**Background**
Laboratories fill 96-well plates one column at a time, often for hours. They need a hand-held, thumb-driven, eight-channel air-displacement pipette for 5 to 50 µL. We expect to sell 5,000 a year at an upper-middle price, where accuracy and feel count for more than the last saving.

**Goals**
- Deliver the set volume within 1 µL in every channel, set in steps of 0.1 µL.
- Go from any volume to any other in under 10 seconds. The setting must not shift during pipetting.
- Thumb travel of at most 16 mm, blow-out included. At most 12 N at the end of the measuring stroke and 35 N at full blow-out, with a step of at least 5 N between them.
- Eject all eight tips with at most 30 N.
- The head turns all round on the handle, at 0.05 to 0.2 N·m, and ejection works at every angle.
- Recalibration by at least 2 µL either way without opening the instrument.

**Constraints**
- Eight channels at 9 mm pitch, to the ANSI/SLAS microplate standard.
- It takes our existing snap-on tips. Measured from the fitting's end, they need a 2.5 mm sealing nose, a shelf at 3.2 mm, a 3.1 mm collar, and three lobes reaching 3.4 mm across at 6.2 mm. The tip's rim is 4.8 mm across. A tip takes about 6 N to seat and up to 9 N to strip; each fitting must stand 10 N.
- Mass at most 180 g, head at most 100 mm wide, handle at most 36 mm thick where the hand closes.
- Used at 15 to 40 °C and wiped with 70% ethanol. The head comes off and is autoclaved at 121 °C for 20 minutes.
- We have a toolroom, plastics and rubber moulding, machining, presswork, wire work, printing, assembly and a calibration laboratory. Suppliers cover castings, sheet metal, sintered parts, plating, electronics and standard hardware.

## Design

**What 50 µL asks of the thumb**

Eight pistons move together, one to one with the thumb. The bore sets the travel and how fine a 0.1 µL step becomes. Blow-out adds 3 mm.

| Piston | 50 µL stroke | Total travel | 0.1 µL step |
|---|---|---|---|
| 2.0 mm | 15.9 mm | 18.9 mm | 0.032 mm |
| **2.5 mm** | **10.2 mm** | **13.2 mm** | **0.020 mm** |
| 3.0 mm | 7.1 mm | 10.1 mm | 0.014 mm |

The 2.0 mm piston breaks the 16 mm limit. The 3.0 mm piston makes every length error cost 44% more volume. I take 2.5 mm.

**Setting a volume digit by digit**

A single screw is the obvious way to move the upper stop. From 5 to 50 µL the stop moves 9.2 mm, which is 18 turns at 0.5 mm pitch. A 2 mm lead needs under 5 turns, but then 3.7° of slip is already 0.1 µL.

I use three dials instead, one per digit. Each turns a staircase with level treads, and a follower that cannot turn is pressed up against it. The three heights add up and place the plunger's upper stop. The steps are 2.037, 0.204 and 0.020 mm. A dial up to 2° off its click changes nothing, and load on a level tread cannot turn it.

The stack sits round a 6 mm frame tube, with the plunger rod inside. The dials are 23.4 mm across, so they fit a handle 32.5 mm thick at most in the palm.

A lock puts a pointed pin into each dial. Pressing the plunger home and twisting it 45° withdraws the pins by 2.5 mm. The twist also latches the plunger down, so only a light spring loads the cams while the dials turn.

**Two stops the thumb can tell apart**

A step on the frame tube places the lower stop ring, and the blow-out spring holds the ring there with preload. Rates below use G = 70 GPa.

- Blow-out spring: 2.73 N/mm × 3.4 mm = 9.3 N preload, and 17.5 N after 3 mm more.
- Bias spring, which lifts the pistons: 0.201 N/mm × 24 mm = 4.8 N at the top, 6.9 N at the first stop.
- Return spring: 0.7 N at the top, 1.3 N at the first stop.

With an estimated 0.9 N of greased seal drag, the thumb feels 9.1 N at the first stop and 27 N at the end.

Seals can run dry in use, which is why the bias spring is long and soft. At 0.247 N/mm and the same preload, the first stop would reach 12.2 N with dry seals, past the limit. At 0.201 N/mm it is 6.9 + 1.3 + 3.6 = 11.8 N. This rests on a guessed 3.6 N of dry drag, so the first stop must still be measured with dry seals.

The frame tube hangs from a nut with a 0.5 mm thread. One turn of the nut either way shifts the lower stop by 0.5 mm, or 2.45 µL. A slotted pinion, turned through the cap, drives the nut at 2:1, so each of the 12 ticks on the cap is 0.1 µL.

**Equal strokes at the ends of the row**

The outer pistons sit 31.5 mm from the middle, so tilt of the pushbar becomes a volume error. With 0.02 mm of play, one 6 mm bearing allows 0.02 / 6 × 31.5 = 0.105 mm, or 0.5 µL. That is half the allowance. Two bearings spanning 24 mm allow 0.026 mm, or 0.13 µL. A shaft at each end of the row would resist tilt too, but needs a second shaft and two bores kept parallel. I take one 3 mm shaft behind the row.

The pistons are ground steel. A moulded piston with 0.6° draft would change by 0.21 mm in diameter over the stroke, more than the seal lip's 0.2 mm of interference.

**Stripping eight tips at any head angle**

Eight tips at 9 N make 72 N, far over the limit. The ejector bar's face therefore steps by 0.4 mm from pair to pair. Two tips and about 6 N of springs make 24 N.

Rods running straight to the bar would work at one head angle only. The two rods end in a ring-shaped sleeve, which meets the bar at any angle. With the head turned half round, though, the bar bears 12 mm across from the rods, on a sleeve whose ring is only 5.5 mm high. The friction from that tilt comes on top of the 24 N and must be worked out; the sleeve may need a longer guide. The head turns on a neck ring against a greased rubber ring.

**Materials and processes**

At 5,000 a year, moulds pay for the shaped pieces. Turning and wire work suit the round metal ones.

| Pieces | Material | Process and what it asks |
|---|---|---|
| Handle body, cover, cap, stem, buttons, retainers | PP | Moulded; even walls, draft, slides for side openings |
| Head shells, ejector bar | PP-GF30 | Moulded; stiffer when hot |
| Window; units and tenths dials | PC | Moulded; polished cavity for the window |
| Tens dial, cams, two followers, dial lock, calibration screw, neck ring, pushrod | PPS-GF40 | Moulded, the dial, cams and followers as precision mouldings; each staircase in one mould half |
| Tens follower, lock cam, ejector sleeve | Acetal | Moulded; low friction |
| Cylinders, pushbar | PEI | Moulded; bearing seat reamed through in one pass |
| Tip fittings | PEEK | Moulded; nose formed in a slide, so no seam crosses the seal |
| Piston seals | FKM | Rubber moulding; no parting line on the lip |
| Pistons | 316 | Headed, then ground |
| Plunger rod | 316L | Turned, ground, drilled |
| Frame tube, collar, stop ring | 303 | Turned; tube also milled |
| Calibration nut, bearings | Brass C360 | Turned; nut hobbed |
| Key plate; piston clips | 304; 301 | Blanked |
| Ejector rods | 301 | Bent wire with upset barbs |
| Springs | 304 | Coiled |
| Labels | PET, PP | Die-cut |

Bought: guide shaft, detent balls, cross pin, seat nut, tapping screws and rubber rings.

**Order of assembly**

1. Put detent springs and balls in the handle body.
2. Build the core on the frame tube: rod, collar, followers, cams, dials, key plate and calibration nut from above, with the cross pin from the side; springs, stop ring, lock cam and seat nut from below, with the dial lock from behind. Lay it in from the front.
3. Add the calibration screw. Snap the ejector rods into the sleeve while the handle is open. Fit cover, cap, ejector button, window, return spring, stem and plunger button.
4. Fit bearings, pistons, clips and pushrod to the pushbar. Add the eight channels, guide shaft, ejector bar and neck ring, lay all this in the rear shell and screw on the front shell.
5. Screw head to handle, weigh deliveries and calibrate.

**Check against the brief**

| Target | Verdict |
|---|---|
| Within 1 µL per channel | To be tested; guide tilt uses 0.13 µL |
| 5 to 50 µL in 0.1 µL steps | Met by the stack; accuracy of the 0.020 mm steps to be tested |
| Change in under 10 s | To be tested |
| Setting secure | Met: pins stand 1.6 mm in the dials, and still about 0.8 mm with calibration and dial play against them |
| Travel ≤ 16 mm | Met: 13.2 mm at 50 µL, 13.7 mm at the end of calibration |
| ≤ 12 N at first stop | 9.1 N greased; 11.8 N worked with dry seals, on a guessed drag, so to be tested dry |
| ≤ 35 N at blow-out | Met: 27 N, about 30 N dry |
| Step ≥ 5 N | Met: 9.3 N |
| Ejection ≤ 30 N | 24 N worked without tilt of the sleeve; to be tested, as neighbouring pairs may overlap and then need steps above 0.4 mm |
| Head turns, 0.05 to 0.2 N·m | All round: met. Torque estimated at 0.13 N·m, to be tested |
| Ejection at every angle | Contact met by the ring-shaped sleeve; force at half a turn not shown yet |
| Recalibration ≥ 2 µL | Met: 2.45 µL each way |
| 9 mm pitch, our tips | Met by the sizes; snap, seal and the 10 N on a fitting to be tested |
| Mass ≤ 180 g | Met: 155 g estimated |
| Head ≤ 100 mm | Met: 90.6 mm |
| Handle ≤ 36 mm | Met in the palm: 32.5 mm, 10 mm below the finger hook; thicker at the hook's root |
| 15 to 40 °C, ethanol, autoclave | To be tested |
| Price level | Not costed |

**Weak spots still open**

- The tens staircase has 34° ramps, which turn freely only while greased. If they bind dry, narrower treads and noses must make room for longer ramps.
- The followers' small noses take the blow when the plunger is let go: 1.2 mm² on the units and tenths cams. The stress must be worked out before release, and the noses widened if treads could dent.
- The dials can be set from 0.0 to 59.9; nothing bars settings outside 5 to 50 µL. Whether the buyer wants stops there has still to be asked.
- The calibration is held by a rubber ring's friction alone; if it creeps in a shaking test, the screw needs a lock. Calibrating also shifts the dial lock, whose withdrawn pins then clear the dials by only about 0.1 mm, and play in the lock's fork and cam slots can use that up. Whether a dial rubs at the upper end of the calibration is to be tested. As the play comes to 0.05 + 0.06 mm, the lock cam's vane must first get more lift.

design.py (build123d, millimetres) builds the pieces and their assembly, and ends with product, the parts list, where each made piece names the folder of its shop programs. Its other words: bodies: what moves as one, the first standing still; joins: how the copies of a body hold; joints: a tree, each at 0 in the pose drawn; after: joints that move first; holds_by: the pair that keeps a setting, or hand, or load; lifted: off the floor for this move; stops: copies that meet at the end of a range; couples: gears, screws, belts and cables; followers: pushed along until they touch; springs: their two ends; order: each copy with the way it comes from, and how far; show: about six seconds of the product at work; yearly: how many are made in a year; spec: the ratings, loads, sizes and flows of such a product; turn: leaves its place by turning; lead: screwed in along its way. Part 1 of 2:

FILE: design.py
"""Eight-channel manual pipette, 5 to 50 microlitres, set on three digit dials.

Pieces are drawn upright: Z is the plunger's axis, from the ends of the tip fittings; the windows face -Y.
"""
import math
from functools import cache

from build123d import *


DRAFT, BREAK = 0.6, 0.2
UP = (Align.CENTER, Align.CENTER, Align.MIN)

# Volume
PITCH, CHANNELS = 9, 8  # ANSI/SLAS 96-well plate
ROW = [PITCH * (i - (CHANNELS - 1) / 2) for i in range(CHANNELS)]
PISTON_D = 2.5  # ground stainless steel
MM_PER_UL = 4 / (math.pi * PISTON_D**2)
STROKE = 50 * MM_PER_UL
BLOW_OUT, TWIST, EJECT, CALIBRATE = 3, 45, 6.5, 0.5
TRAVEL = STROKE + BLOW_OUT

# Head
HEAD_W, HEAD_T, HEAD_WALL, REVEAL = 90.6, 21.2, 1.6, 0.2
NOSE_W, NOSE_T = 84, 18
MOUTH_Z, SHOULDER_Z, CREASE_Z, CORNER_Z, HEAD_TOP = 9, 15, 17, 92, 95
BULGE_Z, BULGE_R, BULGE_LEAN = 60, 14.2, 1.3
LABEL, LABEL_Z, LABEL_T, PAD_H = (12, 15.6, 1.2), 39.5, 0.1, 0.3  # width, height, corner
HEAD_SCREWS = [(s * x, z) for x, z in ((38.8, 36), (30, 84)) for s in (1, -1)]
SCREW_SEAT, PILOT_D, CLEAR_D, SINK_D, DOWEL_L = 3, 1.8, 2.4, 4.6, 1.2  # for 2.2 tapping screws
RIB_T, CYLINDER_RIB, RETAINER_RIB, SPRING_RIB = 1.8, 19.2, 44.4, 73.7
SHAFT_D, SHAFT_L, SHAFT_Y, SHAFT_Z, SHAFT_PINCH, CRADLE_Z = 3, 57, 5.55, 19, 0.04, 31.6

# Channels
FITTING_D, FITTING_STEP, LOBE_Z = 3.1, 3.2, 6.2
SOCKET_D, SOCKET_PITCH, SOCKET_L = 4, 0.75, 8
AIR_D, NIPPLE_D, NIPPLE_L, FITTING_RING = 1, 2.2, 1.6, (2, 0.6)
POCKET_D, POCKET_Z = 3.15, (SOCKET_L + 0.2, SOCKET_L + 1.05)  # the ring's plain gland, beyond the thread and inside its crests
CYLINDER_Z, CYLINDER_L, CYLINDER_D, FLANGE_Z = 13, 30.4, 6.25, 28.5
GLAND_D, GLAND_L, PLUG_L, RETAINER_D = 5.1, 1.2, 1.2, 4.6
GLAND_Z, SKIRT_L, LIP_T, LIP_PRESS = CYLINDER_L - PLUG_L - GLAND_L, 1.7, 0.8, 0.1
PISTON_Z, PISTON_HEAD = 36.6, 2
PUSHBAR_Z, PUSHBAR_H, PUSHBAR_FLOOR, PUSHBAR_FOOT = 61.8, 8.5, 1.6, 1.2
GUIDE_R, GUIDE_Z = 3.3, (47, 71)  # the pushbar's boss, with a bearing in each end
BEARING_D, BEARING_L, BEARING_BORE, BEARING_PRESS = 4.5, 6, SHAFT_D + 0.02, 0.03
CLIP_X, CLIP_SCREW_Y, CLIP_T, CLIP_SEAT, CLIP_CORNER = 2 * PITCH, 4.1, 0.25, 3.3, 0.4
PUSHROD_D, PUSHROD_T, PUSHROD_HEAD, BAYONET_D, BAYONET_NECK = 4.4, 3, 105, 4.1, 2.4
CORD, SQUEEZED = 1, 0.75  # the rubber rings that hold the bayonet and the neck thread tight

# Ejector
BAR_RIM, BAR_FACE, BAR_STEP, BAR_PLATE, BAR_POCKET, BAR_HOLE = 7.6, 7.8, 0.4, 1.7, 37.5, 4
BAR_FRONT, BAR_BACK, BAR_TOP, RAIL_X, BRIDGE_Z = -7.2, -5, CYLINDER_RIB - 0.3, (5, 11), 86
SLEEVE_Z, SLEEVE_R, POST_R, POST_TOP = 104, 9.85, 2.2, 118
LINK_D, LINK_ANGLE, LINK_BEND, BARB_D, BARB_L, BARB_PLAY = 1.5, 29, 10, 2.1, 0.6, 0.2
SLIT_W, SLIT_FRONT, SOCKET_MOUTH = 0.6, 1.5, 2.8
SOCKET_W, SOCKET_DEPTH, EASED_W, EASED_FRONT, LEAD_IN = 3.6, 7, 1.1, 1.9, (4.9, 10)  # the button's sockets; the lead-in's start and angle
LINK = [(7.2, 113.5), (7.2, 122), (12.8, 139.5), (12.8, 174.5), (9.4, 184.5), (9.4, 193)]  # radius, z
APRON_Z, HOOD_Z, THUMB_W, STALK_W, THUMB_TIP, THUMB_BACK = 182.7, 205, 18, 15.2, -21.5, -5.6

# Neck
NECK_Z, NECK_FLANGE, SPIGOT_R, NECK_LIP = 90, 1.4, 10.5, 1.3
NECK_R, GRIP_Z = 13, 102
FLOOR_Z, NECK_FLATS = 109.5, 24
NECK_THREAD, NECK_PITCH, NECK_TOP = 23, 1, FLOOR_Z - SQUEEZED  # tightened to 0.6 N m on a rubber ring, against the swivel's 0.13
DRAG_CORD, DRAG_SQUEEZED = 1.5, 1.32  # greased

# Handle. Rows: z, half width, front, back, fullness of the front
GRIP = [(GRIP_Z, 13.4, 13.4, 13.4, 2), (114, 13.8, 14, 14.4, 2.1), (126, 13.8, 14.5, 15.6, 2.4), (139, 13.2, 14.7, 16.6, 2.8), (152, 12.6, 14.7, 16.9, 3),
        (165, 12.3, 14.7, 17, 3), (178, 12.3, 14.7, 17.8, 3), (190, 12.5, 14.7, 22.6, 3), (203, 12.9, 14.7, 33, 3)]
CAP = [(181, 12.2, 14.3, 24.6, 3), (191, 12, 12.6, 22.6, 3), (200, 11.8, 11, 18.8, 3), (206, 11.5, 10, 14.2, 2.8), (209.5, 10.2, 8.8, 10, 2.5)]
WALL, SEAM, SEAM_Z = 1.5, 0.1, 111
RIM_FRONT, RIM_PEAK = [(-16, 182.8), (-11.5, 183.8), (-8, 187), (-5, 192.5), (-2.5, 198.5)], (0, 201.3)  # y, z
HOOK, HOOK_T, HOOK_W = [(11, 197), (21, 191.8), (32.5, 188.8)], 3, 24
PANEL_X, PANEL_T, PANEL_W, PANEL_Z = 10.5, 1.2, 14, (126, 135, 175)
PANE_W, PANE_T, PANE_Y, PANE_Z = 10.2, 1.2, -13.4, (139, 175.5)
PANE_LEGS, PANE_CATCH = ((139.8, -1), (174.7, 1)), -9.9
PLATE, PLATE_Z = (5.4, 19), 123.5
TAG, TAG_Z = (9.6, 4.6, 0.6), 141.7
GRIP_SCREWS, CAP_SCREWS, CAP_SEAT = [(9, 118), (-9, 118)], [(6, 9.5), (-6, 9.5)], 200.5
LUG_X, LUG_Y, LUG_Z, LUG_H = 9.8, -2.1, 194.7, 3  # the cover's top is caught behind two pegs of the cap
CHIMNEY_Z, STEM_BORE, STEM_D, STEM_Z = 212.7, 8.3, 8, 210.3
HUB_D, BUTTON_D, BUTTON_Z, BUTTON_H = 15, 18.6, 229.5, 3.8
BUTTON_SEAT, BEAD, BLADE = 1.5, 0.32, 1.4
TILT = 7.45

# Dials and cam stack, drawn at 50.0
DIAL_PITCH, DIAL_R, DIAL_T, DIAL_RIBS, DRUM_R, DIAL_PLAY = 10.5, 11.7, 2, 60, 9.1, 0.3
TENTHS_Z, UNITS_Z, TENS_Z = DIALS = [143 + i * DIAL_PITCH for i in range(3)]
DRUM_TOP = DIAL_PITCH - DIAL_T / 2 - DIAL_PLAY
CLICK, TREAD, LAND = 36, 26, 14  # degrees: a digit, its level tread, and the land of the nose on it, which stops the plunger
TENS_CLICK, TENS_TREAD, TENS_LAND = 60, 24, 20
BALL_D, NOTCH, DETENT_FLOOR = 2, 0.65, 15.3
DIGIT_Z, TRACK_Z, BALL_Z = 4, 6.35, 7.25  # the digits have a smooth band under the detent's track
BALL_Y = DRUM_R - NOTCH + BALL_D / 2 / math.cos(math.radians(30))
DIAL_BORE_R, CAM_R, CAM_BORE_R, HUB_R, CAM_L, CAM_FLOOR = 7.7, 6.6, 5.55, 4.1, 12.6, 1.5
KEY_RINGS = {"tenths": (-DIAL_T / 2, 5), "units": (6, DRUM_TOP)}
NOSE_H, NOSE_ANGLE, PLATE_R, PLATE_T, DATUM_Z = 11.4, 22, 6.1, 1.5, 187.6
STAGE = CAM_FLOOR + NOSE_H + PLATE_T
FOLLOWERS = [DATUM_Z - STAGE, DATUM_Z - 2 * STAGE - 9 * MM_PER_UL, DATUM_Z - 3 * STAGE - 9.9 * MM_PER_UL]

# Frame tube and plunger
TUBE_D, TUBE_FLATS, TUBE_BORE, TAIL_D, TUBE_Z = 6, 5.2, 3.2, 5, (111.5, 196.1)
FLATS_Z, KEYWAY_FLOOR = DATUM_Z - 0.7, 2.2
TAIL_PITCH, TAIL_THREAD_L, TUBE_LEAD, RELIEF_D, RELIEF_L = 0.5, 4.5, 0.35, 4.3, 1.2
ROD_D, ROD_TOP, KNURL_L, PIN_D, PIN_L, PIN_RISE = 3, 229, 9, 1.5, 10, 3.3
COLLAR_BORE, COLLAR_D, COLLAR_L, RING_BORE, RING_T = TUBE_D + 0.1, 8, 5, TAIL_D + 0.1, 1.5
COLLAR_Z = FOLLOWERS[2] - COLLAR_L
PIN_Z, STEP_Z = COLLAR_Z + PIN_RISE, COLLAR_Z - STROKE
SLOT_W, SLOT_FLOOR, SLOT_Z = 1.6, 0.4, (PIN_Z - TRAVEL + 0.05, PIN_Z + 2.4)
LEDGE_Y = TUBE_D / 2 * math.sin(math.radians(TWIST) + math.asin(PIN_D / TUBE_D))
LATCH_D, LATCH_Z, LATCH_ANGLE = 1.6, SLOT_Z[0] + 0.25, TWIST - 1
SEAT_NUT_Z, SEAT_NUT_T = 111.8, 2.5

# Dial lock: the plunger's twist turns the lock cam, whose helical vane draws the lock's pins out of the dials and drives them back
LOCK_X, LOCK_T, LOCK_R, LOCK_REACH, LOCK_POINT, LOCK_LIFT = 4.1, 1.6, 9.7, 1.6, 0.6, 2.5
LOCK_CAM_Z, LOCK_CAM_FLOOR, STACK_SEAT, LOCK_CAM_TOP = SEAT_NUT_Z + SEAT_NUT_T, 1, STEP_Z + 0.3, STEP_Z + 2.3
VANE_R, VANE_T, VANE_Z, VANE_ANGLES, VANE_LEAD = 9, 1.3, 122.5, (5, 71), LOCK_LIFT * 360 / TWIST
FORK_Y, FOOT_Y, FOOT_GUIDE_Z = 6.4, 11.2, 129.2

# Calibration: one turn of the screw is half a turn of the nut, and changes every stroke by 0.25, or 1.2 microlitres
MODULE, NUT_TEETH, SCREW_TEETH, BACKLASH, TICKS = 0.5, 24, 12, 0.06, 12
CAL_SCREW_Y, CAL_PILOT, CAL_JOURNAL_D, CAL_JOURNAL_Z = MODULE * (NUT_TEETH + SCREW_TEETH) / 2, (2, 1.6), 3, (205.5, 209.7)
KEY_W, KEY_T, KEY_TAIL, KEY_SLOT, KEY_HOLE = 11, 1.5, 13, 2, (TUBE_FLATS + 0.1, TUBE_D + 0.15, 1)
CAL_Z, CAL_FOOT_D, CAL_FOOT_T, CAL_NECK_D, CAL_D, CAL_SINK_D = DATUM_Z + KEY_T, 10.6, 1, 8, MODULE * (NUT_TEETH + 2), TUBE_D + 0.2
CAL_CORD, CAL_SQUEEZED, SHELF_T = 1.5, 1.25, 3
SHELF_Z, SHOULDER = CAL_Z + CAL_FOOT_T + CAL_SQUEEZED, CAL_Z + CAL_FOOT_T - CALIBRATE
CAL_L, WHEEL_Z = TUBE_Z[1] - CAL_Z, SHELF_Z + SHELF_T - CAL_Z

# Springs: wire, outside diameter, active coils, free length, lower seat, upper seat
SPRINGS = {
    "Return spring": (0.3, 4.1, 20, 34, TUBE_Z[1], ROD_TOP - KNURL_L),
    "Blow-out spring": (0.8, 7.2, 5, 13.8, LOCK_CAM_Z + LOCK_CAM_FLOOR, STEP_Z - RING_T),
    "Stack spring": (0.5, 11.9, 3, 22, STACK_SEAT, FOLLOWERS[2]),
    "Bias spring": (0.53, 6, 21, 53.5, SPRING_RIB + RIB_T, PUSHROD_HEAD),
    "Sleeve spring": (0.8, 17.6, 2.5, 20, NECK_Z + NECK_LIP, SLEEVE_Z),
    "Bar spring": (0.45, 5.6, 4.5, 12.5, SPRING_RIB + RIB_T, BRIDGE_Z),
    "Cylinder spring": (0.6, 8.6, 3, 12, CYLINDER_RIB + RIB_T, FLANGE_Z),
    "Detent spring": (0.25, 2, 6, 6.2, BALL_Y + 0.66, DETENT_FLOOR),
}
BAR_SPRING_Y = -6.5


def revolved(*outline):
    """A body of revolution about Z from (radius, z) corners."""
    with BuildPart() as body:
        with BuildSketch(Plane.XZ):
            Polygon(*outline, align=None)
        revolve(axis=Axis.Z)
    return body.part


def across(outline, width, x=0):
    """A prism along X from (y, z) corners."""
    with BuildPart() as body:
        with BuildSketch(Plane.YZ.offset(x)):
            Polygon(*outline, align=None)
        extrude(amount=width / 2, both=True)
    return body.part


def drafted(outline, places, root, tip, taper=DRAFT):
    """A flat outline (x, z) drawn along Y from root to tip with draft, at each (x, z)."""
    way = math.copysign(1, tip - root)
    with BuildPart(mode=Mode.PRIVATE) as one:
        extrude(outline, amount=abs(tip - root), taper=taper)
    with BuildPart() as body:
        with Locations(*[Plane((x, root, z), (-way, 0, 0), (0, way, 0)) for x, z in places]):
            add(one.part)
    return body.part


def post(size, places, root, tip, taper=DRAFT):
    """Ribs (width, thickness) or round bosses (diameter) along Y."""
    with BuildSketch() as outline:
        Rectangle(*size) if isinstance(size, tuple) else Circle(size / 2)
    return drafted(outline.sketch, places, root, tip, taper)


def polar(radius, angle):
    return radius * math.cos(math.radians(angle)), radius * math.sin(math.radians(angle))


def link_places(radius):
    return [polar(radius, side * LINK_ANGLE - 90) for side in (1, -1)]


def rod_socket(depth, beyond, front):
    """The room for an ejector rod that ends at z = 0: a bore, a slit whose cheeks spring round the barb, and a window that catches it"""
    bore, window, slit = LINK_D / 2 + 0.03, BARB_D + 0.15, SLIT_W / 2
    with BuildPart() as room:
        add(revolved((0, 0), (bore, 0), (bore, depth - 1), (SOCKET_MOUTH / 2, depth), (0, depth)))
        with BuildSketch(Plane.XZ.offset(front)):
            Polygon((-slit, -beyond), (slit, -beyond), (slit + 0.1, depth), (-slit - 0.1, depth), align=None)
        extrude(amount=front + 3, dir=(0, 1, 0))
        with BuildSketch(Plane((0, 1.5, 0))):
            SlotCenterToCenter(3, window, rotation=90)
        extrude(amount=BARB_L + BARB_PLAY)
    return room.part


# ---------------------------------------------------------------- head
def head_section(z, inset):
    """Half of the head's crowned cross-section; it tapers from the crease to the mouth."""
    back = max(CREASE_Z - z, 0) / (CREASE_Z - MOUTH_Z)
    edge, face = HEAD_W / 2 + 1 - 2.5 * back - 0.8 * inset, (HEAD_T - (HEAD_T - NOSE_T) * back) / 2 - inset
    with BuildSketch(Plane.XY.offset(z)) as section:
        with BuildLine():
            crown = ThreePointArc((-35, face - 0.3), (0, face), (35, face - 0.3))
            flank = TangentArc(crown @ 1, (edge, 2.8 - 0.6 * inset), tangent=crown % 1)
            side = Line(flank @ 1, (edge, -1))
            mirror([flank, side], Plane.YZ)
            Line((-edge, -1), (edge, -1))
        make_face()
    return section.sketch


def head_plan(inset, mouth):
    side, nose, shoulder, corner = HEAD_W / 2 - inset, NOSE_W / 2 - inset, SHOULDER_Z + inset, CORNER_Z - inset
    with BuildSketch() as plan:
        with BuildLine():
            Polyline((-side, corner), (-side, shoulder), (-nose, shoulder), (-nose, mouth), (nose, mouth), (nose, shoulder), (side, shoulder), (side, corner))
            ThreePointArc((side, corner), (0, HEAD_TOP + 0.15 - inset), (-side, corner))
        make_face()
        fillet(plan.vertices().group_by(Axis.Y)[-1], 5 - inset)
        fillet([v for v in plan.vertices() if abs(v.X) > side - 0.1 and v.Y < CREASE_Z], 2.4 - inset)
        fillet([v for v in plan.vertices() if abs(abs(v.X) - nose) < 0.01 and v.Y > MOUTH_Z], 0.5 + inset)
    return plan.sketch


@cache
def head_form(inset=0):
    """The rear half of the head, or the room inside it."""
    top = HEAD_TOP + 2
    with BuildPart() as form:
        with Locations(Pos(0, 0, HEAD_TOP) * Rot(-BULGE_LEAN, 0, 0)):
            Cylinder(BULGE_R - inset, 2 * (top - BULGE_Z))
        add(across([(2, BULGE_Z), (HEAD_T / 2 - 0.4 - inset, BULGE_Z), (15 - inset, BULGE_Z + 9), (15, top - 0.5), (2, top - 0.5)], 40), mode=Mode.INTERSECT)
        loft([head_section(z, inset) for z in (MOUTH_Z - 2, CREASE_Z, HEAD_TOP + 1)], ruled=True)
        add(drafted(head_plan(inset, MOUTH_Z - bool(inset)), [(0, 0)], 0, 16, 1), mode=Mode.INTERSECT)
        if not inset:
            fillet([e for e in form.edges() if e.bounding_box().min.Z > CORNER_Z - 5.5 and e.bounding_box().min.Y > 1], 0.8)
            fillet([e for e in form.edges() if e.bounding_box().max.Z < SHOULDER_Z + 0.2 and e.bounding_box().min.Y > 1], 0.4)
    return form.part


def spring_ramp(rib):
    """The lead-in on a rib's edge, which lifts the springs onto their seats as the shells close"""
    seat = rib + RIB_T
    return across([(-0.5, seat - 0.95), (1.7, seat), (-0.5, seat)], CHANNELS * PITCH + 1)


@cache
def shell():
    """What both head shells have: the wall, the lip round the neck, and the two ribs that hold the channels."""
    lip = NECK_Z + NECK_FLANGE + DRAG_SQUEEZED
    with BuildPart() as half:
        with BuildPart(mode=Mode.PRIVATE) as room:
            add(head_form(HEAD_WALL))
            for z, seat in ((CYLINDER_RIB, CYLINDER_D), (RETAINER_RIB, RETAINER_D)):
                with BuildPart(mode=Mode.SUBTRACT):
                    add(post((HEAD_W, RIB_T), [(0, z + RIB_T / 2)], HEAD_T / 2 - 1, -1))
                    with Locations(*[(x, 0, z) for x in ROW]):
                        Cylinder(seat / 2 + 0.08, 3 * RIB_T, mode=Mode.SUBTRACT)
            add(post((27, 3), [(0, lip + 1.4)], 14, -1), mode=Mode.SUBTRACT)
            add(spring_ramp(CYLINDER_RIB))
        add(head_form())
        add(room.part, mode=Mode.SUBTRACT)
        with Locations((0, 0, NECK_Z)):
            Cylinder(SPIGOT_R + 0.15, 10, align=UP, mode=Mode.SUBTRACT)
        with BuildPart():
            add(post((2 * RAIL_X[0] - 0.3, RIB_T), [(0, SPRING_RIB + RIB_T / 2)], 12.4, 0))
            add([post((PUSHROD_D + 0.3, 4), [(0, SPRING_RIB + 1)], 0, PUSHROD_T / 2 + 0.15), spring_ramp(SPRING_RIB)], mode=Mode.SUBTRACT)
        with BuildPart(mode=Mode.SUBTRACT):  # the seam's reveal
            add(drafted(head_plan(-0.3, MOUTH_Z - 1), [(0, 0)], 0, REVEAL, 0))
            add(drafted(head_plan(0.3, MOUTH_Z - 2), [(0, 0)], 0, REVEAL, 0), mode=Mode.SUBTRACT)
    return half.part


def make_rear_shell():
    with BuildPart() as part:
        add(shell())
        add(post((2 * GUIDE_R + 0.7, 2.4), [(0, RETAINER_RIB + RIB_T / 2)], -1, SHAFT_Y + GUIDE_R + 0.25), mode=Mode.SUBTRACT)  # way for the pushbar's boss
        with BuildPart():  # screw bosses, and a cradle and end stops for the shaft
            add(post((7, RIB_T), [(0, CRADLE_Z)], 13, SHAFT_Y - 1.5))
            add(post(SINK_D + 2.8, HEAD_SCREWS, HEAD_T / 2, 0))
            add(post((2.6 * 2, 1.4), [(0, SHAFT_Z - 0.5), (0, SHAFT_Z + SHAFT_L + 0.5)], 13, SHAFT_Y - 2))
            add(head_form(HEAD_WALL / 2), mode=Mode.INTERSECT)
        add(post((4, 1.6), [(s * sum(RAIL_X) / 2, 78) for s in (1, -1)], 10, BAR_BACK + 0.15))  # backing for the ejector bar
        add(post(SINK_D + 0.2, HEAD_SCREWS, HEAD_T / 2, SCREW_SEAT), mode=Mode.SUBTRACT)
        add(post(CLEAR_D, HEAD_SCREWS, 0, SCREW_SEAT, 0), mode=Mode.SUBTRACT)
        add(post(4.8, HEAD_SCREWS, 0, DOWEL_L, 0), mode=Mode.SUBTRACT)
        with BuildSketch(Plane.XY.offset(SHAFT_Z)):  # the shaft's bed
            SlotCenterToCenter(2 * SHAFT_Y, SHAFT_D - SHAFT_PINCH, rotation=90)
        extrude(amount=SHAFT_L, mode=Mode.SUBTRACT)
    return part.part


def make_front_shell():
    with BuildPart() as part:
        add(mirror(shell(), Plane.XZ, mode=Mode.PRIVATE))
        with BuildPart():  # bosses, whose ends locate the rear shell
            add(post(4.7, HEAD_SCREWS, -HEAD_T / 2, 0))
            add(mirror(head_form(HEAD_WALL / 2), Plane.XZ, mode=Mode.PRIVATE), mode=Mode.INTERSECT)
        add(post(4.48, HEAD_SCREWS, 0, DOWEL_L))
        add(post(PILOT_D, HEAD_SCREWS, DOWEL_L, -7.6, 0), mode=Mode.SUBTRACT)
        ribs = [z + RIB_T / 2 for z in (CYLINDER_RIB, RETAINER_RIB)]
        add(post((RAIL_X[1] - RAIL_X[0] + 0.6, 3), [(s * sum(RAIL_X) / 2, z) for s in (1, -1) for z in ribs], 0, BAR_FRONT - 0.1), mode=Mode.SUBTRACT)
        add(post((8, RIB_T), [(0, CRADLE_Z)], HEAD_WALL / 2 - HEAD_T / 2, -4))
        add(post((1.5, RIB_T - 0.25), [(0, ribs[0]), (0, CRADLE_Z)], -4.1, SHAFT_Y - SHAFT_D / 2 + SHAFT_PINCH))  # tongues that press the shaft into its bed
        with BuildSketch(Plane.XZ.offset(HEAD_T / 2 - 0.5)):
            with Locations((0, LABEL_Z)):
                RectangleRounded(LABEL[0] + 1.8, LABEL[1] + 1.8, 2)
        extrude(amount=0.5 + PAD_H)
        fillet(part.edges(Select.LAST).group_by(Axis.Y)[0], 0.25)
    return part.part


def make_label(size=LABEL):
    with BuildPart() as part:
        with BuildSketch():
            RectangleRounded(*size)
        extrude(amount=LABEL_T)
    return part.part


def make_window_label():
    return make_label(TAG)


def make_tip_fitting():
    r, thread, top, nipple = FITTING_D / 2, SOCKET_D / 2, CYLINDER_Z + SOCKET_L, NIPPLE_D / 2
    with BuildPart() as part:
        add(revolved((AIR_D / 2, (top + NIPPLE_L) / 2), (AIR_D / 2 + 0.1, 0), (1.1, 0), (1.2, 0.8), (1.25, FITTING_STEP), (r - 0.1, FITTING_STEP), (r, FITTING_STEP + 0.2), (r, LOBE_Z - 1), (r + 0.15, LOBE_Z), (r, LOBE_Z + 0.5),
                     (r, CYLINDER_Z - 1.2), (3, CYLINDER_Z - 1.2), (3, CYLINDER_Z), (thread, CYLINDER_Z), (thread, top),
                     (nipple, top), (nipple, top + NIPPLE_L - 0.35), (nipple - 0.2, top + NIPPLE_L), (AIR_D / 2 + 0.1, top + NIPPLE_L)))
        with PolarLocations(0, 3):  # reliefs between the lobes
            add(across([(1.3, 4.8), (2, 4), (2, 9.5), (1.3, 8.7)], 4), mode=Mode.SUBTRACT)
    return part.part


def make_cylinder():
    """A threaded socket for the fitting, the piston's chamber, and a gland for its seal. A spring under the flange takes up its end play"""
    r, flange, (socket, floor), port = CYLINDER_D / 2, FLANGE_Z - CYLINDER_Z, POCKET_Z, NIPPLE_D / 2 + 0.05
    step = CYLINDER_RIB + RIB_T + 0.3 - CYLINDER_Z  # lands on the rib when a tip is stripped
    with BuildPart() as part:
        with Locations((0, 0, flange)):
            Box(PITCH - 0.2, 7.5, 1.6, align=UP)
        add(revolved((0, 0), (r - 0.08, 0), (r, step), (3.53, step), (3.6, flange), (3.68, flange + 1.6), (3.56, CYLINDER_L), (0, CYLINDER_L)))
        add(revolved((0, 0), (SOCKET_D / 2, 0), (SOCKET_D / 2, socket), (POCKET_D / 2, socket), (POCKET_D / 2, floor), (port, floor), (port, floor + 0.55), (1.35, floor + 0.85),
                     (1.51, GLAND_Z - SKIRT_L - 0.7), (2.15, GLAND_Z - SKIRT_L - 0.2), (2.22, GLAND_Z), (GLAND_D / 2, GLAND_Z), (GLAND_D / 2, CYLINDER_L), (0, CYLINDER_L)), mode=Mode.SUBTRACT)
    return part.part


def make_piston_seal():
    """A heel that is tight in the gland, and a free, greased skirt of 60 Shore A whose lip hugs the piston with about 0.7 N"""
    lip, heel, top = PISTON_D / 2 - LIP_PRESS, GLAND_D / 2 + 0.1, GLAND_L + 0.05
    return revolved((lip, -SKIRT_L), (lip + LIP_T, -SKIRT_L), (2.16, 0), (heel, 0), (heel, top), (1.6, top), (1.36, 0), (1.3, 0.6 - SKIRT_L))


def make_retainer():
    """Shuts the gland, and is held between the cylinder and the upper rib"""
    bore, plug, flange = PISTON_D / 2 + 0.08, GLAND_D / 2 - 0.05, RETAINER_RIB + 0.06 - CYLINDER_Z - CYLINDER_L
    return revolved((bore, -PLUG_L), (plug, -PLUG_L), (plug, 0), (3.2, 0), (3.2, flange), (RETAINER_D / 2, flange), (RETAINER_D / 2, flange + RIB_T), (bore, flange + RIB_T))


PISTON_L = PUSHBAR_Z + PUSHBAR_FLOOR - PISTON_Z
PISTON_OUTLINE = [(0, 0), (1, 0), (PISTON_D / 2, 0.6), (PISTON_D / 2, PISTON_L), (2, PISTON_L), (2, PISTON_L + 1.3), (1, PISTON_L + 1.4), (0.5, PISTON_L + PISTON_HEAD), (0, PISTON_L + PISTON_HEAD)]


def make_piston():
    return revolved(*PISTON_OUTLINE)


CLIP_SCREWS = [(s * CLIP_X + x, CLIP_SCREW_Y) for s in (1, -1) for x in (PITCH, -PITCH)]


def make_pushbar():
    """The tray that carries all eight pistons along the guide shaft"""
    foot, (low, high) = PUSHBAR_FOOT, (z - PUSHBAR_Z for z in GUIDE_Z)
    with BuildPart() as part:
        with BuildSketch(Plane((0, 1.9, 0))):
            RectangleRounded(CHANNELS * PITCH - 1, 11.8, 2)
        extrude(amount=PUSHBAR_H, taper=DRAFT)
        with BuildSketch(Plane((0, 1.9, PUSHBAR_FLOOR))):
            RectangleRounded(CHANNELS * PITCH - 3.8, 9.2, 0.8)
        extrude(amount=PUSHBAR_H, taper=-DRAFT, mode=Mode.SUBTRACT)
        with Locations((0, SHAFT_Y)):
            add(revolved((0, low), (GUIDE_R - 0.14, low), (GUIDE_R, 0), (GUIDE_R - 0.1, high), (0, high)))
            Hole(BEARING_D / 2, high - low)
        with Locations(*CLIP_SCREWS):
            add(revolved((PILOT_D / 2, -foot), (2.45, -foot), (2.45, 0), (2.4, CLIP_SEAT), (PILOT_D / 2, CLIP_SEAT)))
            Hole(PILOT_D / 2, 10)
        with BuildSketch():
            with Locations(*[(x, 0) for x in ROW]):
                Circle(PISTON_D / 2 + 0.2)
            SlotOverall(BAYONET_D + 0.2, BAYONET_NECK + 0.15)  # bayonet for the pushrod
        extrude(amount=PUSHBAR_FLOOR, mode=Mode.SUBTRACT)
    return part.part


def clip_outline():
    """A comb: a finger over each piston, a pad under each screw."""
    teeth = [(x * PITCH / 2, 1, -1.2) if x % 2 else (x * PITCH / 2, 2.3, 1.8) for x in (-3, -2, -1, 1, 2, 3)]
    edge = [p for x, half, y in teeth for p in ((x - half, 4.5), (x - half, y), (x + half, y), (x + half, 4.5))]
    return [*edge[1:-1], (edge[-1][0], 6.4), (edge[0][0], 6.4)]


def make_piston_clip():
    with BuildPart() as part:
        with BuildSketch() as comb:
            Polygon(*clip_outline(), align=None)
            fillet(comb.vertices(), CLIP_CORNER)
            with Locations((PITCH, CLIP_SCREW_Y), (-PITCH, CLIP_SCREW_Y)):
                Circle(CLEAR_D / 2, mode=Mode.SUBTRACT)
        extrude(amount=CLIP_T)
    return part.part


def make_pushrod():
    """Bayonet lugs, a flatted shank that the shells keep from turning, and a seat for the bias spring"""
    r, neck, head, top = BAYONET_D / 2, BAYONET_NECK / 2, PUSHROD_HEAD - PUSHBAR_Z, TUBE_Z[0] - PUSHBAR_Z
    shoulder = PUSHBAR_FLOOR + SQUEEZED
    with BuildPart() as part:
        with BuildSketch(Plane.XY.offset(shoulder + 1)):
            Circle(PUSHROD_D / 2)
            Rectangle(PUSHROD_D + 1, PUSHROD_T, mode=Mode.INTERSECT)
        extrude(amount=head - shoulder - 1)
        add(revolved((0, 0), (neck, 0), (neck, shoulder), (r, shoulder), (r, shoulder + 1), (0, shoulder + 1)))
        add(revolved((0, head), (3.5, head), (3.5, head + 1.5), (1.35, head + 1.5), (1.35, top - 0.5), (0.9, top), (0, top)))
        with BuildSketch():
            SlotOverall(BAYONET_D, BAYONET_NECK, rotation=90)
        extrude(amount=-PUSHBAR_FOOT)
    return part.part


def bar_steps(z):
    """The outline across the row of a face that steps up in pairs toward the middle."""
    half = [(x, z + BAR_STEP * k) for k in range(CHANNELS // 2) for x in ((4 - k) * PITCH if k else BAR_POCKET, (3 - k) * PITCH)][:-1]
    return half + [(-x, z) for x, z in half[::-1]]


def bar_recess():
    """The hollow inside the bar's rim, whose steps strip the tips two at a time."""
    with BuildPart() as room:
        with BuildSketch(Plane.XZ):
            Polygon(*bar_steps(BAR_FACE), (-BAR_POCKET, -10), (BAR_POCKET, -10), align=None)
        extrude(amount=-BAR_BACK, both=True)
    return room.part


def make_ejector_bar():
    top, (inner, outer) = BAR_TOP, RAIL_X
    with BuildPart() as part:
        with BuildSketch(Plane.XY.offset(BAR_RIM)):
            add(head_section(MOUTH_Z, HEAD_WALL + 0.2).moved(Pos(0, 0, -MOUTH_Z)))
            mirror(about=Plane.XZ)
            Rectangle(NOSE_W - 2 * HEAD_WALL - 0.6, NOSE_T, mode=Mode.INTERSECT)
        extrude(amount=top - BAR_RIM)
        fillet(part.edges().group_by(Axis.Z)[0], 0.9)
        add(bar_recess(), mode=Mode.SUBTRACT)
        with BuildSketch(Plane.XZ.offset(-BAR_BACK)):  # pocket for the cylinders
            Polygon(*bar_steps(BAR_FACE + BAR_PLATE), (-BAR_POCKET, 20), (BAR_POCKET, 20), align=None)
        extrude(amount=NOSE_T, dir=(0, 1, 0), taper=-DRAFT, mode=Mode.SUBTRACT)
        with Locations(*[(x, 0, top) for x in ROW]):
            Hole(BAR_HOLE / 2)
        with BuildSketch(Plane.XZ.offset(-BAR_BACK)):  # rails, bridge and prong
            half = [(outer, top - 2), (outer, BRIDGE_Z), (4, NECK_Z - 0.3), (2.3, NECK_Z - 0.3), (2.3, SLEEVE_Z)]
            Polygon(*half, *[(-x, z) for x, z in half[::-1]], align=None)
            half = [(inner, top - 2), (inner, BRIDGE_Z - 2), (inner - 1.8, BRIDGE_Z)]
            Polygon(*half, *[(-x, z) for x, z in half[::-1]], align=None, mode=Mode.SUBTRACT)
        extrude(amount=BAR_BACK - BAR_FRONT)
        add(post((3, 4.2), [(0, BRIDGE_Z - 1.1)], BAR_BACK, 2 * BAR_SPRING_Y - BAR_BACK))  # peg in the bar spring
    return part.part


def make_neck_ring():
    flange, seat, thread, stop = NECK_Z + NECK_FLANGE, NECK_Z + NECK_LIP, NECK_THREAD / 2, SLEEVE_Z - EJECT
    with BuildPart() as part:
        add(revolved((7.8, NECK_Z), (12.1, NECK_Z), (12.1, flange), (SPIGOT_R, flange), (SPIGOT_R, HEAD_TOP), (NECK_R - 0.8, HEAD_TOP), (NECK_R, HEAD_TOP + 3), (NECK_R, GRIP_Z),
                     (thread, GRIP_Z), (thread, NECK_TOP), (SLEEVE_R + 0.24, NECK_TOP), (SLEEVE_R + 0.12, stop), (9.05, stop), (8.95, seat), (7.8, seat)))
        with Locations(*[(side * (NECK_FLATS / 2 + 1), 0, HEAD_TOP - 1) for side in (1, -1)]):  # flats for a thin spanner
            Box(2, NECK_FLATS, NECK_TOP - HEAD_TOP, align=UP, mode=Mode.SUBTRACT)
    return part.part


def make_ejector_sleeve():
    """A ring that meets the ejector bar at any angle of the head"""
    height, top, seat = FLOOR_Z - SLEEVE_Z, POST_TOP - SLEEVE_Z, LINK[0][1] - SLEEVE_Z
    with BuildPart() as part:
        add(revolved((4.6, 0), (SLEEVE_R - 0.06, 0), (SLEEVE_R, height - 1), (SLEEVE_R - 0.4, height), (SLEEVE_R - 1.3, height), (SLEEVE_R - 1.4, 1.5), (4.6, 1.5)))
        with Locations(*link_places(LINK[0][0])):
            Cone(POST_R + 0.07, POST_R - 0.07, top, align=UP)
            Cone(0.9, 0.84, height - 1.6, align=UP, mode=Mode.SUBTRACT)
            add(rod_socket(top - seat, seat - height, 3).moved(Pos(0, 0, seat)), mode=Mode.SUBTRACT)
    return part.part


def make_ejector_rod():
    """Cranked round the dials, with a barb upset on each end"""
    with BuildPart() as part:
        with BuildLine(Plane.XZ):
            FilletPolyline(*LINK, radius=LINK_BEND)
        with BuildSketch(Plane((LINK[0][0], 0, LINK[0][1]))):
            Circle(LINK_D / 2)
        sweep()
        with Locations((LINK[0][0], 0, LINK[0][1]), (LINK[-1][0], 0, LINK[-1][1] - BARB_L)):
            Cylinder(BARB_D / 2, BARB_L, align=UP)
    return part.part


# ---------------------------------------------------------------- handle
def oval(z, half, front, back, fullness):
    """A section of the handle: full toward the windows, an ellipse toward the hook."""
    points = []
    for angle in range(0, 360, 15):
        x, y = polar(1, angle)
        depth, n = (back, 2) if y > 0 else (front, fullness)
        r = (abs(x / half) ** n + abs(y / depth) ** n) ** (-1 / n)
        points.append(Vector(r * x, r * y, z))
    return Wire([Edge.make_spline(points, periodic=True, parameters=list(range(25)))])


@cache
def grip(inset=0):
    return Solid.make_loft([oval(z, half - inset, front - inset, back - inset, n) for z, half, front, back, n in GRIP])


@cache
def dome(inset=0):
    rows = [(z, half - inset, front - inset, back - inset, n) for z, half, front, back, n in CAP]
    return Solid.make_loft([oval(z - inset * (1 if k == len(rows) - 1 else 0.7), *row) for k, (z, *row) in enumerate(rows)])


@cache
def above_rim():
    """All that lies above the saddle-shaped top edge of the white housing."""
    with BuildPart() as body:
        with BuildSketch(Plane.YZ):
            with BuildLine():
                Spline(*RIM_FRONT, RIM_PEAK)
                Spline(RIM_PEAK, *HOOK, (36, HOOK[-1][1] - 0.4))
                Polyline((36, HOOK[-1][1] - 0.4), (36, 220), (RIM_FRONT[0][0], 220), RIM_FRONT[0])
            make_face()
        extrude(amount=20, both=True)
    return body.part


def finger_hook():
    with BuildPart() as hook:
        with BuildSketch(Plane.XY.offset(180)):
            with Locations((0, HOOK[-1][0] - HOOK_W)):
                SlotCenterToCenter(HOOK_W, HOOK_W, rotation=90)
        extrude(amount=25, taper=-2)
        add(above_rim().rotate(Axis((0, 0, HOOK[-1][1]), (0, 1, 0)), -1.5).moved(Pos(0, 0, -HOOK_T)), mode=Mode.INTERSECT)
        split(bisect_by=Plane.XZ.offset(-1), keep=Keep.BOTTOM)
        fillet([e for e in hook.edges().filter_by(GeomType.BSPLINE) if e.center().Y > 2 and abs(e.center().X) > 1], 1.4)
        split(bisect_by=Plane.YZ)
        mirror(about=Plane.YZ)
    return hook.part


def panel_outline(gap=0):
    low, knee, arch = PANEL_Z
    with BuildSketch(Plane.YZ) as outline:
        with BuildLine():
            Polyline((-PANEL_W / 2, arch), (-PANEL_W / 2, knee), (0, low), (PANEL_W / 2, low + 3), (PANEL_W / 2, arch))
            ThreePointArc((PANEL_W / 2, arch), (0, arch + PANEL_W / 2), (-PANEL_W / 2, arch))
        make_face()
        fillet([v for v in outline.vertices() if v.Y < arch - 1 and abs(v.X) > 1], 5)
        offset(amount=-gap, kind=Kind.INTERSECTION)
    return outline.sketch


@cache
def recesses():
    """The hollows in both sides, from whose floors the dials stand out."""
    with BuildPart() as body:
        extrude(panel_outline().moved(Pos(PANEL_X, 0, 0)), amount=4, dir=(1, 0, 0), taper=-25)
        with BuildSketch(Plane.XZ):  # above the dials the floor rises toward the arch
            Polygon((PANEL_X - 0.1, TENS_Z + 1), (PANEL_X + 1.1, PANEL_Z[2] + 10), (0, PANEL_Z[2] + 10), align=None)
        extrude(amount=PANEL_W, both=True, mode=Mode.SUBTRACT)
        mirror(about=Plane.YZ)
    return body.part


def make_handle_body():
    low, high = PANEL_Z[0] - 1.5, PANEL_Z[2] + PANEL_W / 2 + 1.5
    inside, shelf, bosses = PANEL_X - PANEL_T, SHELF_Z + SHELF_T, [(0, z + BALL_Z) for z in DIALS]
    with BuildPart() as part:
        add(grip())
        add(finger_hook())
        add(above_rim(), mode=Mode.SUBTRACT)
        add(across([(-20, SEAM_Z - 0.2), (0, SEAM_Z), (0, 210), (-20, 210)], 40), mode=Mode.SUBTRACT)
        with BuildPart(mode=Mode.SUBTRACT):  # the room, less what stands in it
            add(grip(WALL))
            add(across([(-20, SEAM_Z - 0.2), (20, SEAM_Z + 0.2), (20, 210), (-20, 210)], 40), mode=Mode.INTERSECT)
            add(post((10, high - low), [(s * (inside + 4.88), (low + high) / 2) for s in (1, -1)], 12, -1), mode=Mode.SUBTRACT)
            add(post(SINK_D + 2.6, GRIP_SCREWS, 16, 0), mode=Mode.SUBTRACT)
            add(post(4, bosses, 17, DRUM_R + 0.2), mode=Mode.SUBTRACT)
            add(post((1.6, 3), [(s * 4.8, SEAT_NUT_Z + 0.3) for s in (1, -1)], 16, -2.5), mode=Mode.SUBTRACT)  # cheeks for the seat nut
            add(post((1.6, 3), [(0, SEAT_NUT_Z + 0.3)], 16, 4.7), mode=Mode.SUBTRACT)
            add(post((7, 1.6), [(LOCK_X + s * (LOCK_T / 2 + 3.58), z - 2.4) for s in (1, -1) for z in DIALS], 17, DRUM_R + 0.5), mode=Mode.SUBTRACT)  # guides for the lock's arms
            with BuildPart(mode=Mode.SUBTRACT):  # and for its foot
                add(post((7, 1.6), [(LOCK_X, FOOT_GUIDE_Z)], 17, FORK_Y + 0.6))
                add(post((LOCK_T + 0.25, 3), [(LOCK_X, FOOT_GUIDE_Z)], FORK_Y, FOOT_Y + 0.15), mode=Mode.SUBTRACT)
        with BuildPart():  # forked shelf for the calibration nut, rib for the key plate and bosses for the cap
            add(across([(0, SHELF_Z), (7, SHELF_Z), (24, SHELF_Z - 1.6), (24, SHELF_Z - 0.3), (11, shelf), (0, shelf)], 30))
            add(post((KEY_SLOT, 4.4), [(0, SHELF_Z - 2)], 22, KEY_TAIL - 4))
            add(grip(WALL / 2), mode=Mode.INTERSECT)
            add(across([(0, SHELF_Z), (-3.8, SHELF_Z), (THUMB_BACK + 0.15, SHELF_Z + 0.5), (THUMB_BACK + 0.15, shelf), (0, shelf)], 19.4))
            with Locations(*[(x, y, shelf - 1) for x, y in CAP_SCREWS]):
                Cone(2.4, 2.3, CAP_SEAT - 0.5 - shelf, align=UP)
        with BuildSketch(Plane.XY.offset(SHELF_Z - 0.5)):
            with Locations((0, -4)):
                SlotCenterToCenter(8, CAL_NECK_D + 0.2, rotation=90)
        extrude(amount=SHELF_T + 1, mode=Mode.SUBTRACT)
        with Locations(*[(x, y, CAP_SEAT) for x, y in CAP_SCREWS]):
            Hole(PILOT_D / 2, 7.4)
        with Locations((0, CAL_SCREW_Y, shelf)):
            Hole(CAL_PILOT[0] / 2 + 0.08, CAL_PILOT[1] + 0.2)
        add(post(4.6, GRIP_SCREWS, 1, -SEAM))  # pads that the cover is screwed against
        for side in (1, -1):
            extrude(panel_outline(0.1).moved(Pos(side * inside, 0, 0)), amount=PANEL_T + 1.1, dir=(side, 0, 0))
        add(recesses(), mode=Mode.SUBTRACT)
        for z in DIALS:
            with BuildSketch(Plane.XY.offset(z)):
                Circle(DIAL_R + 0.3)
                Rectangle(2 * DIAL_R + 0.6, PANEL_W, align=(Align.CENTER, Align.MAX))
            extrude(amount=DIAL_T / 2 + DIAL_PLAY, both=True, mode=Mode.SUBTRACT)
        add(post(BALL_D + 0.2, bosses, DRUM_R, DETENT_FLOOR, 0), mode=Mode.SUBTRACT)
        add(post(SINK_D + 0.2, GRIP_SCREWS, 16, SCREW_SEAT), mode=Mode.SUBTRACT)
        add(post(CLEAR_D, GRIP_SCREWS, -SEAM, SCREW_SEAT, 0), mode=Mode.SUBTRACT)
        with Locations((0, 0, GRIP_Z)):
            Cylinder(NECK_THREAD / 2, FLOOR_Z - GRIP_Z, align=UP, mode=Mode.SUBTRACT)
        with BuildSketch(Plane.XY.offset(FLOOR_Z)):
            Circle(2.05)
            with Locations(*link_places(LINK[0][0])):
                Circle(POST_R + 0.2)
        extrude(amount=1.8, mode=Mode.SUBTRACT)
    return part.part


def pane_outline(gap=0):
    low, high = PANE_Z[0] - gap, PANE_Z[1] + gap
    half = PANE_W / 2 + gap
    with BuildSketch(Plane.XZ.offset(-PANE_Y)) as outline:
        with BuildLine():
            Polyline((-half, high - 1.2), (-half, low), (half, low), (half, high - 1.2))
            ThreePointArc((half, high - 1.2), (0, high + 0.6), (-half, high - 1.2))
        make_face()
        fillet(outline.vertices(), 0.8 + gap)
    return outline.sketch


FUNNELS, SADDLE_R, DIGITS_R = [(0, z + DIAL_PITCH / 2) for z in DIALS], DRUM_R + 0.15, DRUM_R + 0.4


def peg_ways():
    """The room in front of the cover's lugs"""
    return post((3, LUG_H + 0.6), [(s * LUG_X, LUG_Z + LUG_H / 2) for s in (1, -1)], -12, LUG_Y)


def make_handle_cover():
    low, high = PANEL_Z[0] - 3, PANEL_Z[2] + PANEL_W / 2 + 1.5
    with BuildPart() as part:
        add(grip())
        add(across([(-20, SEAM_Z + 0.35), (-SEAM, SEAM_Z + SEAM), (-SEAM, 210), (-20, 210)], 40), mode=Mode.INTERSECT)
        add(above_rim(), mode=Mode.SUBTRACT)
        with BuildPart(mode=Mode.SUBTRACT):  # the room, less what stands in it
            add(grip(WALL))
            add(post((10, high - low), [(s * (PANEL_X + 5), (low + high) / 2) for s in (1, -1)], -12, 1), mode=Mode.SUBTRACT)
            add(post(4.8, GRIP_SCREWS, -14, 1), mode=Mode.SUBTRACT)
            add(post((1.8, 1.8), [(0, SEAT_NUT_Z + 0.9)], -15, -4.7), mode=Mode.SUBTRACT)
            add(post((3, LUG_H), [(s * (LUG_X + 0.5), LUG_Z + LUG_H / 2) for s in (1, -1)], LUG_Y - 1, 1), mode=Mode.SUBTRACT)
            add(post((PANE_W + 0.2, PANE_Z[1] - PANE_Z[0] + 1), [(0, sum(PANE_Z) / 2)], -15, -DIAL_R - 0.5), mode=Mode.SUBTRACT)
            add(post((8, 1.2), [(0, z + way * 0.62) for z, way in PANE_LEGS], -15, PANE_CATCH), mode=Mode.SUBTRACT)
            with BuildPart(mode=Mode.SUBTRACT):  # saddles that bear on the dials' tracks and clear their digits
                add(post((9, DIAL_PITCH - DIAL_T - 2 * DIAL_PLAY), FUNNELS, -15, -7))
                Cylinder(SADDLE_R, 400, mode=Mode.SUBTRACT)
                with Locations(*[(0, 0, z) for z in DIALS]):
                    Cylinder(DIGITS_R, TRACK_Z + 0.3, align=UP, mode=Mode.SUBTRACT)
        add([recesses(), peg_ways()], mode=Mode.SUBTRACT)
        for side in (1, -1):
            extrude(panel_outline().moved(Pos(side * (PANEL_X + 1.1), 0, 0)), amount=PANEL_T + 1.4, dir=(-side, 0, 0), mode=Mode.SUBTRACT)
        extrude(pane_outline(0.15), amount=3, dir=(0, -1, 0), mode=Mode.SUBTRACT)
        for z in DIALS:  # funnels from the window down to the digits
            for y, rise, size in ((PANE_Y, DIAL_PITCH / 2, (7, 6.8)), (-8, DIGIT_Z, (4.3, 3))):
                with BuildSketch(Plane.XZ.offset(-y) * Pos(0, z + rise)):
                    Rectangle(*size)
            loft(mode=Mode.SUBTRACT)
        add(post((4.4, 1.5), [(0, z - way * 0.73) for z, way in PANE_LEGS], PANE_Y, -11, 0), mode=Mode.SUBTRACT)
        add(post(PILOT_D, GRIP_SCREWS, 0, -7.4, 0), mode=Mode.SUBTRACT)
        with BuildPart(mode=Mode.SUBTRACT):  # shallow seat for the nameplate
            add(post(PLATE, [(0, PLATE_Z)], -12, -16, 0))
            add(grip(0.3), mode=Mode.SUBTRACT)
    return part.part


def make_window():
    with BuildPart() as part:
        extrude(pane_outline(), amount=PANE_T, dir=(0, -1, 0))
        chamfer(part.edges().group_by(Axis.Y)[0], 0.25)
        for z, way in PANE_LEGS:  # snap legs
            leg = [(PANE_Y, 0), (PANE_CATCH, 0), (PANE_CATCH, 0.32), (PANE_CATCH + 0.65, 0), (PANE_CATCH + 0.65, -1.1), (PANE_Y, -1.1)]
            add(across([(y, z + way * out) for y, out in leg], 4))
    return part.part


def button_way():
    """The notch in the cap for the ejector button's stalk, ribs and thumb pad."""
    back = THUMB_BACK + 0.15
    with BuildPart() as room:
        for width, front, low in ((STALK_W + 0.3, -20, APRON_Z), (THUMB_W - 0.1, THUMB_BACK - 1.3, APRON_Z), (THUMB_W + 0.25, -20, HOOD_Z - EJECT - 2)):
            for z in (low, CHIMNEY_Z):
                grow = (z - low) * math.tan(math.radians(DRAFT))
                with BuildSketch(Plane.XY.offset(z)):
                    with Locations((0, (back + front - grow) / 2)):
                        Rectangle(width + 2 * grow, back - front + grow)
            loft()
    return room.part

def make_cap():
    top, bore, (seat, pad) = CAP[-1][0], STEM_BORE / 2, CAL_JOURNAL_Z
    with BuildPart() as part:
        add(dome())
        with BuildPart(mode=Mode.SUBTRACT):
            add(dome(WALL))
            with BuildSketch(Plane.XY.offset(CAP_SEAT - 1.5)):  # screw bosses, run into the wall
                for x, y in CAP_SCREWS:
                    with Locations(Pos(x, y) * Rot(0, 0, math.copysign(30, -x)) * Pos(0, 4)):
                        SlotCenterToCenter(8, SINK_D + 2.4, rotation=90)
            extrude(amount=12, taper=-DRAFT, mode=Mode.SUBTRACT)
            with BuildSketch(Plane((0, CAL_SCREW_Y + 2, seat))):  # and the calibration screw's bearing between them
                Rectangle(10, 9)
            extrude(amount=6, taper=-DRAFT, mode=Mode.SUBTRACT)
        add(above_rim(), mode=Mode.INTERSECT)
        with BuildPart():  # pointed pegs that drop in front of the cover's lugs
            with BuildSketch(Plane.XY.offset(LUG_Z + 0.7)) as pegs:
                with Locations(*[(s * LUG_X, LUG_Y - 1.08) for s in (1, -1)]):
                    Rectangle(1.8, 2)
            extrude(amount=top - LUG_Z, taper=-DRAFT)
            extrude(pegs.sketch, amount=-0.7, taper=30)
            add(dome(WALL / 2), mode=Mode.INTERSECT)
        with Locations((0, CAL_SCREW_Y, pad)):  # the calibration scale, 0.1 microlitre a tick
            add(revolved((0, -3), (3.05, -3), (3, 0), (0, 0)))
            Hole(CAL_JOURNAL_D / 2 + 0.1, pad - seat)
            with PolarLocations(2.3, TICKS):
                Box(0.7, 0.3, 0.3, mode=Mode.SUBTRACT)
        add(revolved((0, top - 1), (bore + 1.3, top - 1), (bore + 1.15, CHIMNEY_Z), (0, CHIMNEY_Z)))
        add(revolved((0, top - 2), (bore + 0.06, top - 2), (bore, CHIMNEY_Z), (0, CHIMNEY_Z)), mode=Mode.SUBTRACT)
        with Locations(*[(x, y, CAP_SEAT) for x, y in CAP_SCREWS]):
            Cone(SINK_D / 2, SINK_D / 2 + 0.16, 15, align=UP, mode=Mode.SUBTRACT)
            Hole(CLEAR_D / 2, 2)
        add(button_way(), mode=Mode.SUBTRACT)
    return part.part


def tongue(z, width, tip, belly):
    """A D-shaped section of the ejector button, with draft toward the front."""
    with BuildSketch(Plane.XY.offset(z) * Rot(-DRAFT, 0, 0)) as section:
        with BuildLine():
            half = width / 2
            Polyline((-half, tip + belly), (-half - 0.12, THUMB_BACK + 1), (half + 0.12, THUMB_BACK + 1), (half, tip + belly))
            EllipticalCenterArc((0, tip + belly), half, belly, start_angle=180, arc_size=180)
        make_face()
    return section.sketch


THUMB_HOLLOW = [(0, APRON_Z - 1), (-11.2, APRON_Z - 1), (-8.9, 196.5), (-9.6, HOOD_Z - 2.5), (-15, HOOD_Z + 1.3), (-17, HOOD_Z + 1.6), (-17, HOOD_Z + 2.5), (-10, HOOD_Z + 4), (0, HOOD_Z + 4.2)]


def socket_easing():
    """A wider, deeper slit and a slow lead-in under a rod's end at z = 0, which let the button's short cheeks spring round the barb"""
    bore, (start, angle) = LINK_D / 2 + 0.03, LEAD_IN
    with BuildPart() as room:
        with BuildSketch():
            with Locations((0, -EASED_FRONT)):
                RectangleRounded(EASED_W, EASED_FRONT + 4, 0.3, align=(Align.CENTER, Align.MIN))
        extrude(amount=-SOCKET_DEPTH, taper=-DRAFT)
        add(revolved((0, -start), (bore, -start), (bore + (SOCKET_DEPTH - start) * math.tan(math.radians(angle)), -SOCKET_DEPTH), (0, -SOCKET_DEPTH)))
    return room.part


def make_ejector_button():
    stalk, top = [(APRON_Z - 1, -12.9), (196.5, -10.6), (HOOD_Z + 1, -12)], LINK[-1][1]
    with BuildPart() as part:
        loft([tongue(HOOD_Z + rise, THUMB_W - 2 * inset, THUMB_TIP + back, 8.5 - inset) for rise, inset, back in ((0, 0.6, 0.5), (1.2, 0.1, 0), (3, 0.3, 0.9), (4.8, 1.3, 4), (6, 3, 9))])
        loft([tongue(z, STALK_W - 0.2, tip, 1.8) for z, tip in stalk], ruled=True)
        loft([tongue(HOOD_Z - 5.2, 8, -10.6, 1.5), tongue(HOOD_Z + 0.5, STALK_W - 0.4, THUMB_TIP + 1.2, 7.3)], ruled=True)  # keel under the thumb pad
        add(across([(THUMB_BACK + 1, APRON_Z - 1), (THUMB_BACK - 1.2, APRON_Z - 1), (THUMB_BACK - 1.2, HOOD_Z + 0.8), (THUMB_BACK + 1, HOOD_Z + 0.8)], THUMB_W - 0.4))  # guide ribs
        with BuildPart(mode=Mode.SUBTRACT):  # hollow from behind, less two sockets for the rods
            add(across(THUMB_HOLLOW, 12))
            add(post((10.6, 40), [(0, top)], 0, -18), mode=Mode.INTERSECT)
            add(post((SOCKET_W, 8.4), [(x, top - 2.6) for x, _ in link_places(LINK[-1][0])], -12, THUMB_BACK + 0.5), mode=Mode.SUBTRACT)
            add(post((STALK_W - 2.6, top - 6.8 - APRON_Z + 2), [(0, (top - 6.8 + APRON_Z - 2) / 2)], 0, -10.5))
        add(post((22, HOOD_Z + 6 - APRON_Z), [(0, (HOOD_Z + 6 + APRON_Z) / 2)], THUMB_BACK, THUMB_TIP - 1), mode=Mode.INTERSECT)
        Cylinder(CAM_R + 0.3, top + 2, align=UP, mode=Mode.SUBTRACT)
        with Locations(*[(x, y, top) for x, y in link_places(LINK[-1][0])]):
            add(rod_socket(SOCKET_DEPTH, 1.8, SLIT_FRONT).rotate(Axis.Y, 180), mode=Mode.SUBTRACT)
            add(socket_easing(), mode=Mode.SUBTRACT)
        add(post(1.4, [(0, HOOD_Z - 0.8)], -22, -16.8), mode=Mode.SUBTRACT)
    return part.part


def make_stem():
    r, seat, top = STEM_D / 2, ROD_TOP - KNURL_L - STEM_Z, BUTTON_Z + BUTTON_SEAT - STEM_Z
    rod, hub, flare = ROD_D / 2 - 0.05, HUB_D / 2, CHIMNEY_Z + TRAVEL + CALIBRATE + 0.1 - STEM_Z
    with BuildPart() as part:
        add(revolved((2.7, 0), (r - 0.15, 0), (r, flare), (hub - 1, flare + 2.2), (hub, flare + 2.6), (hub, top - 1.1), (hub + BEAD, top - 0.95), (hub + BEAD, top - 0.7), (hub, top), (hub - 1.2, top),
                     (hub - 1.3, flare + 3.5), (3.1, flare + 1.7), (3, top), (0, top), (0, seat + KNURL_L), (rod, seat + KNURL_L), (rod, seat), (2.5, seat)))
        with Locations((0, 0, top)):  # slot for the button's blade
            Box(BUTTON_D, BLADE + 0.15, 2.2, mode=Mode.SUBTRACT)
    return part.part
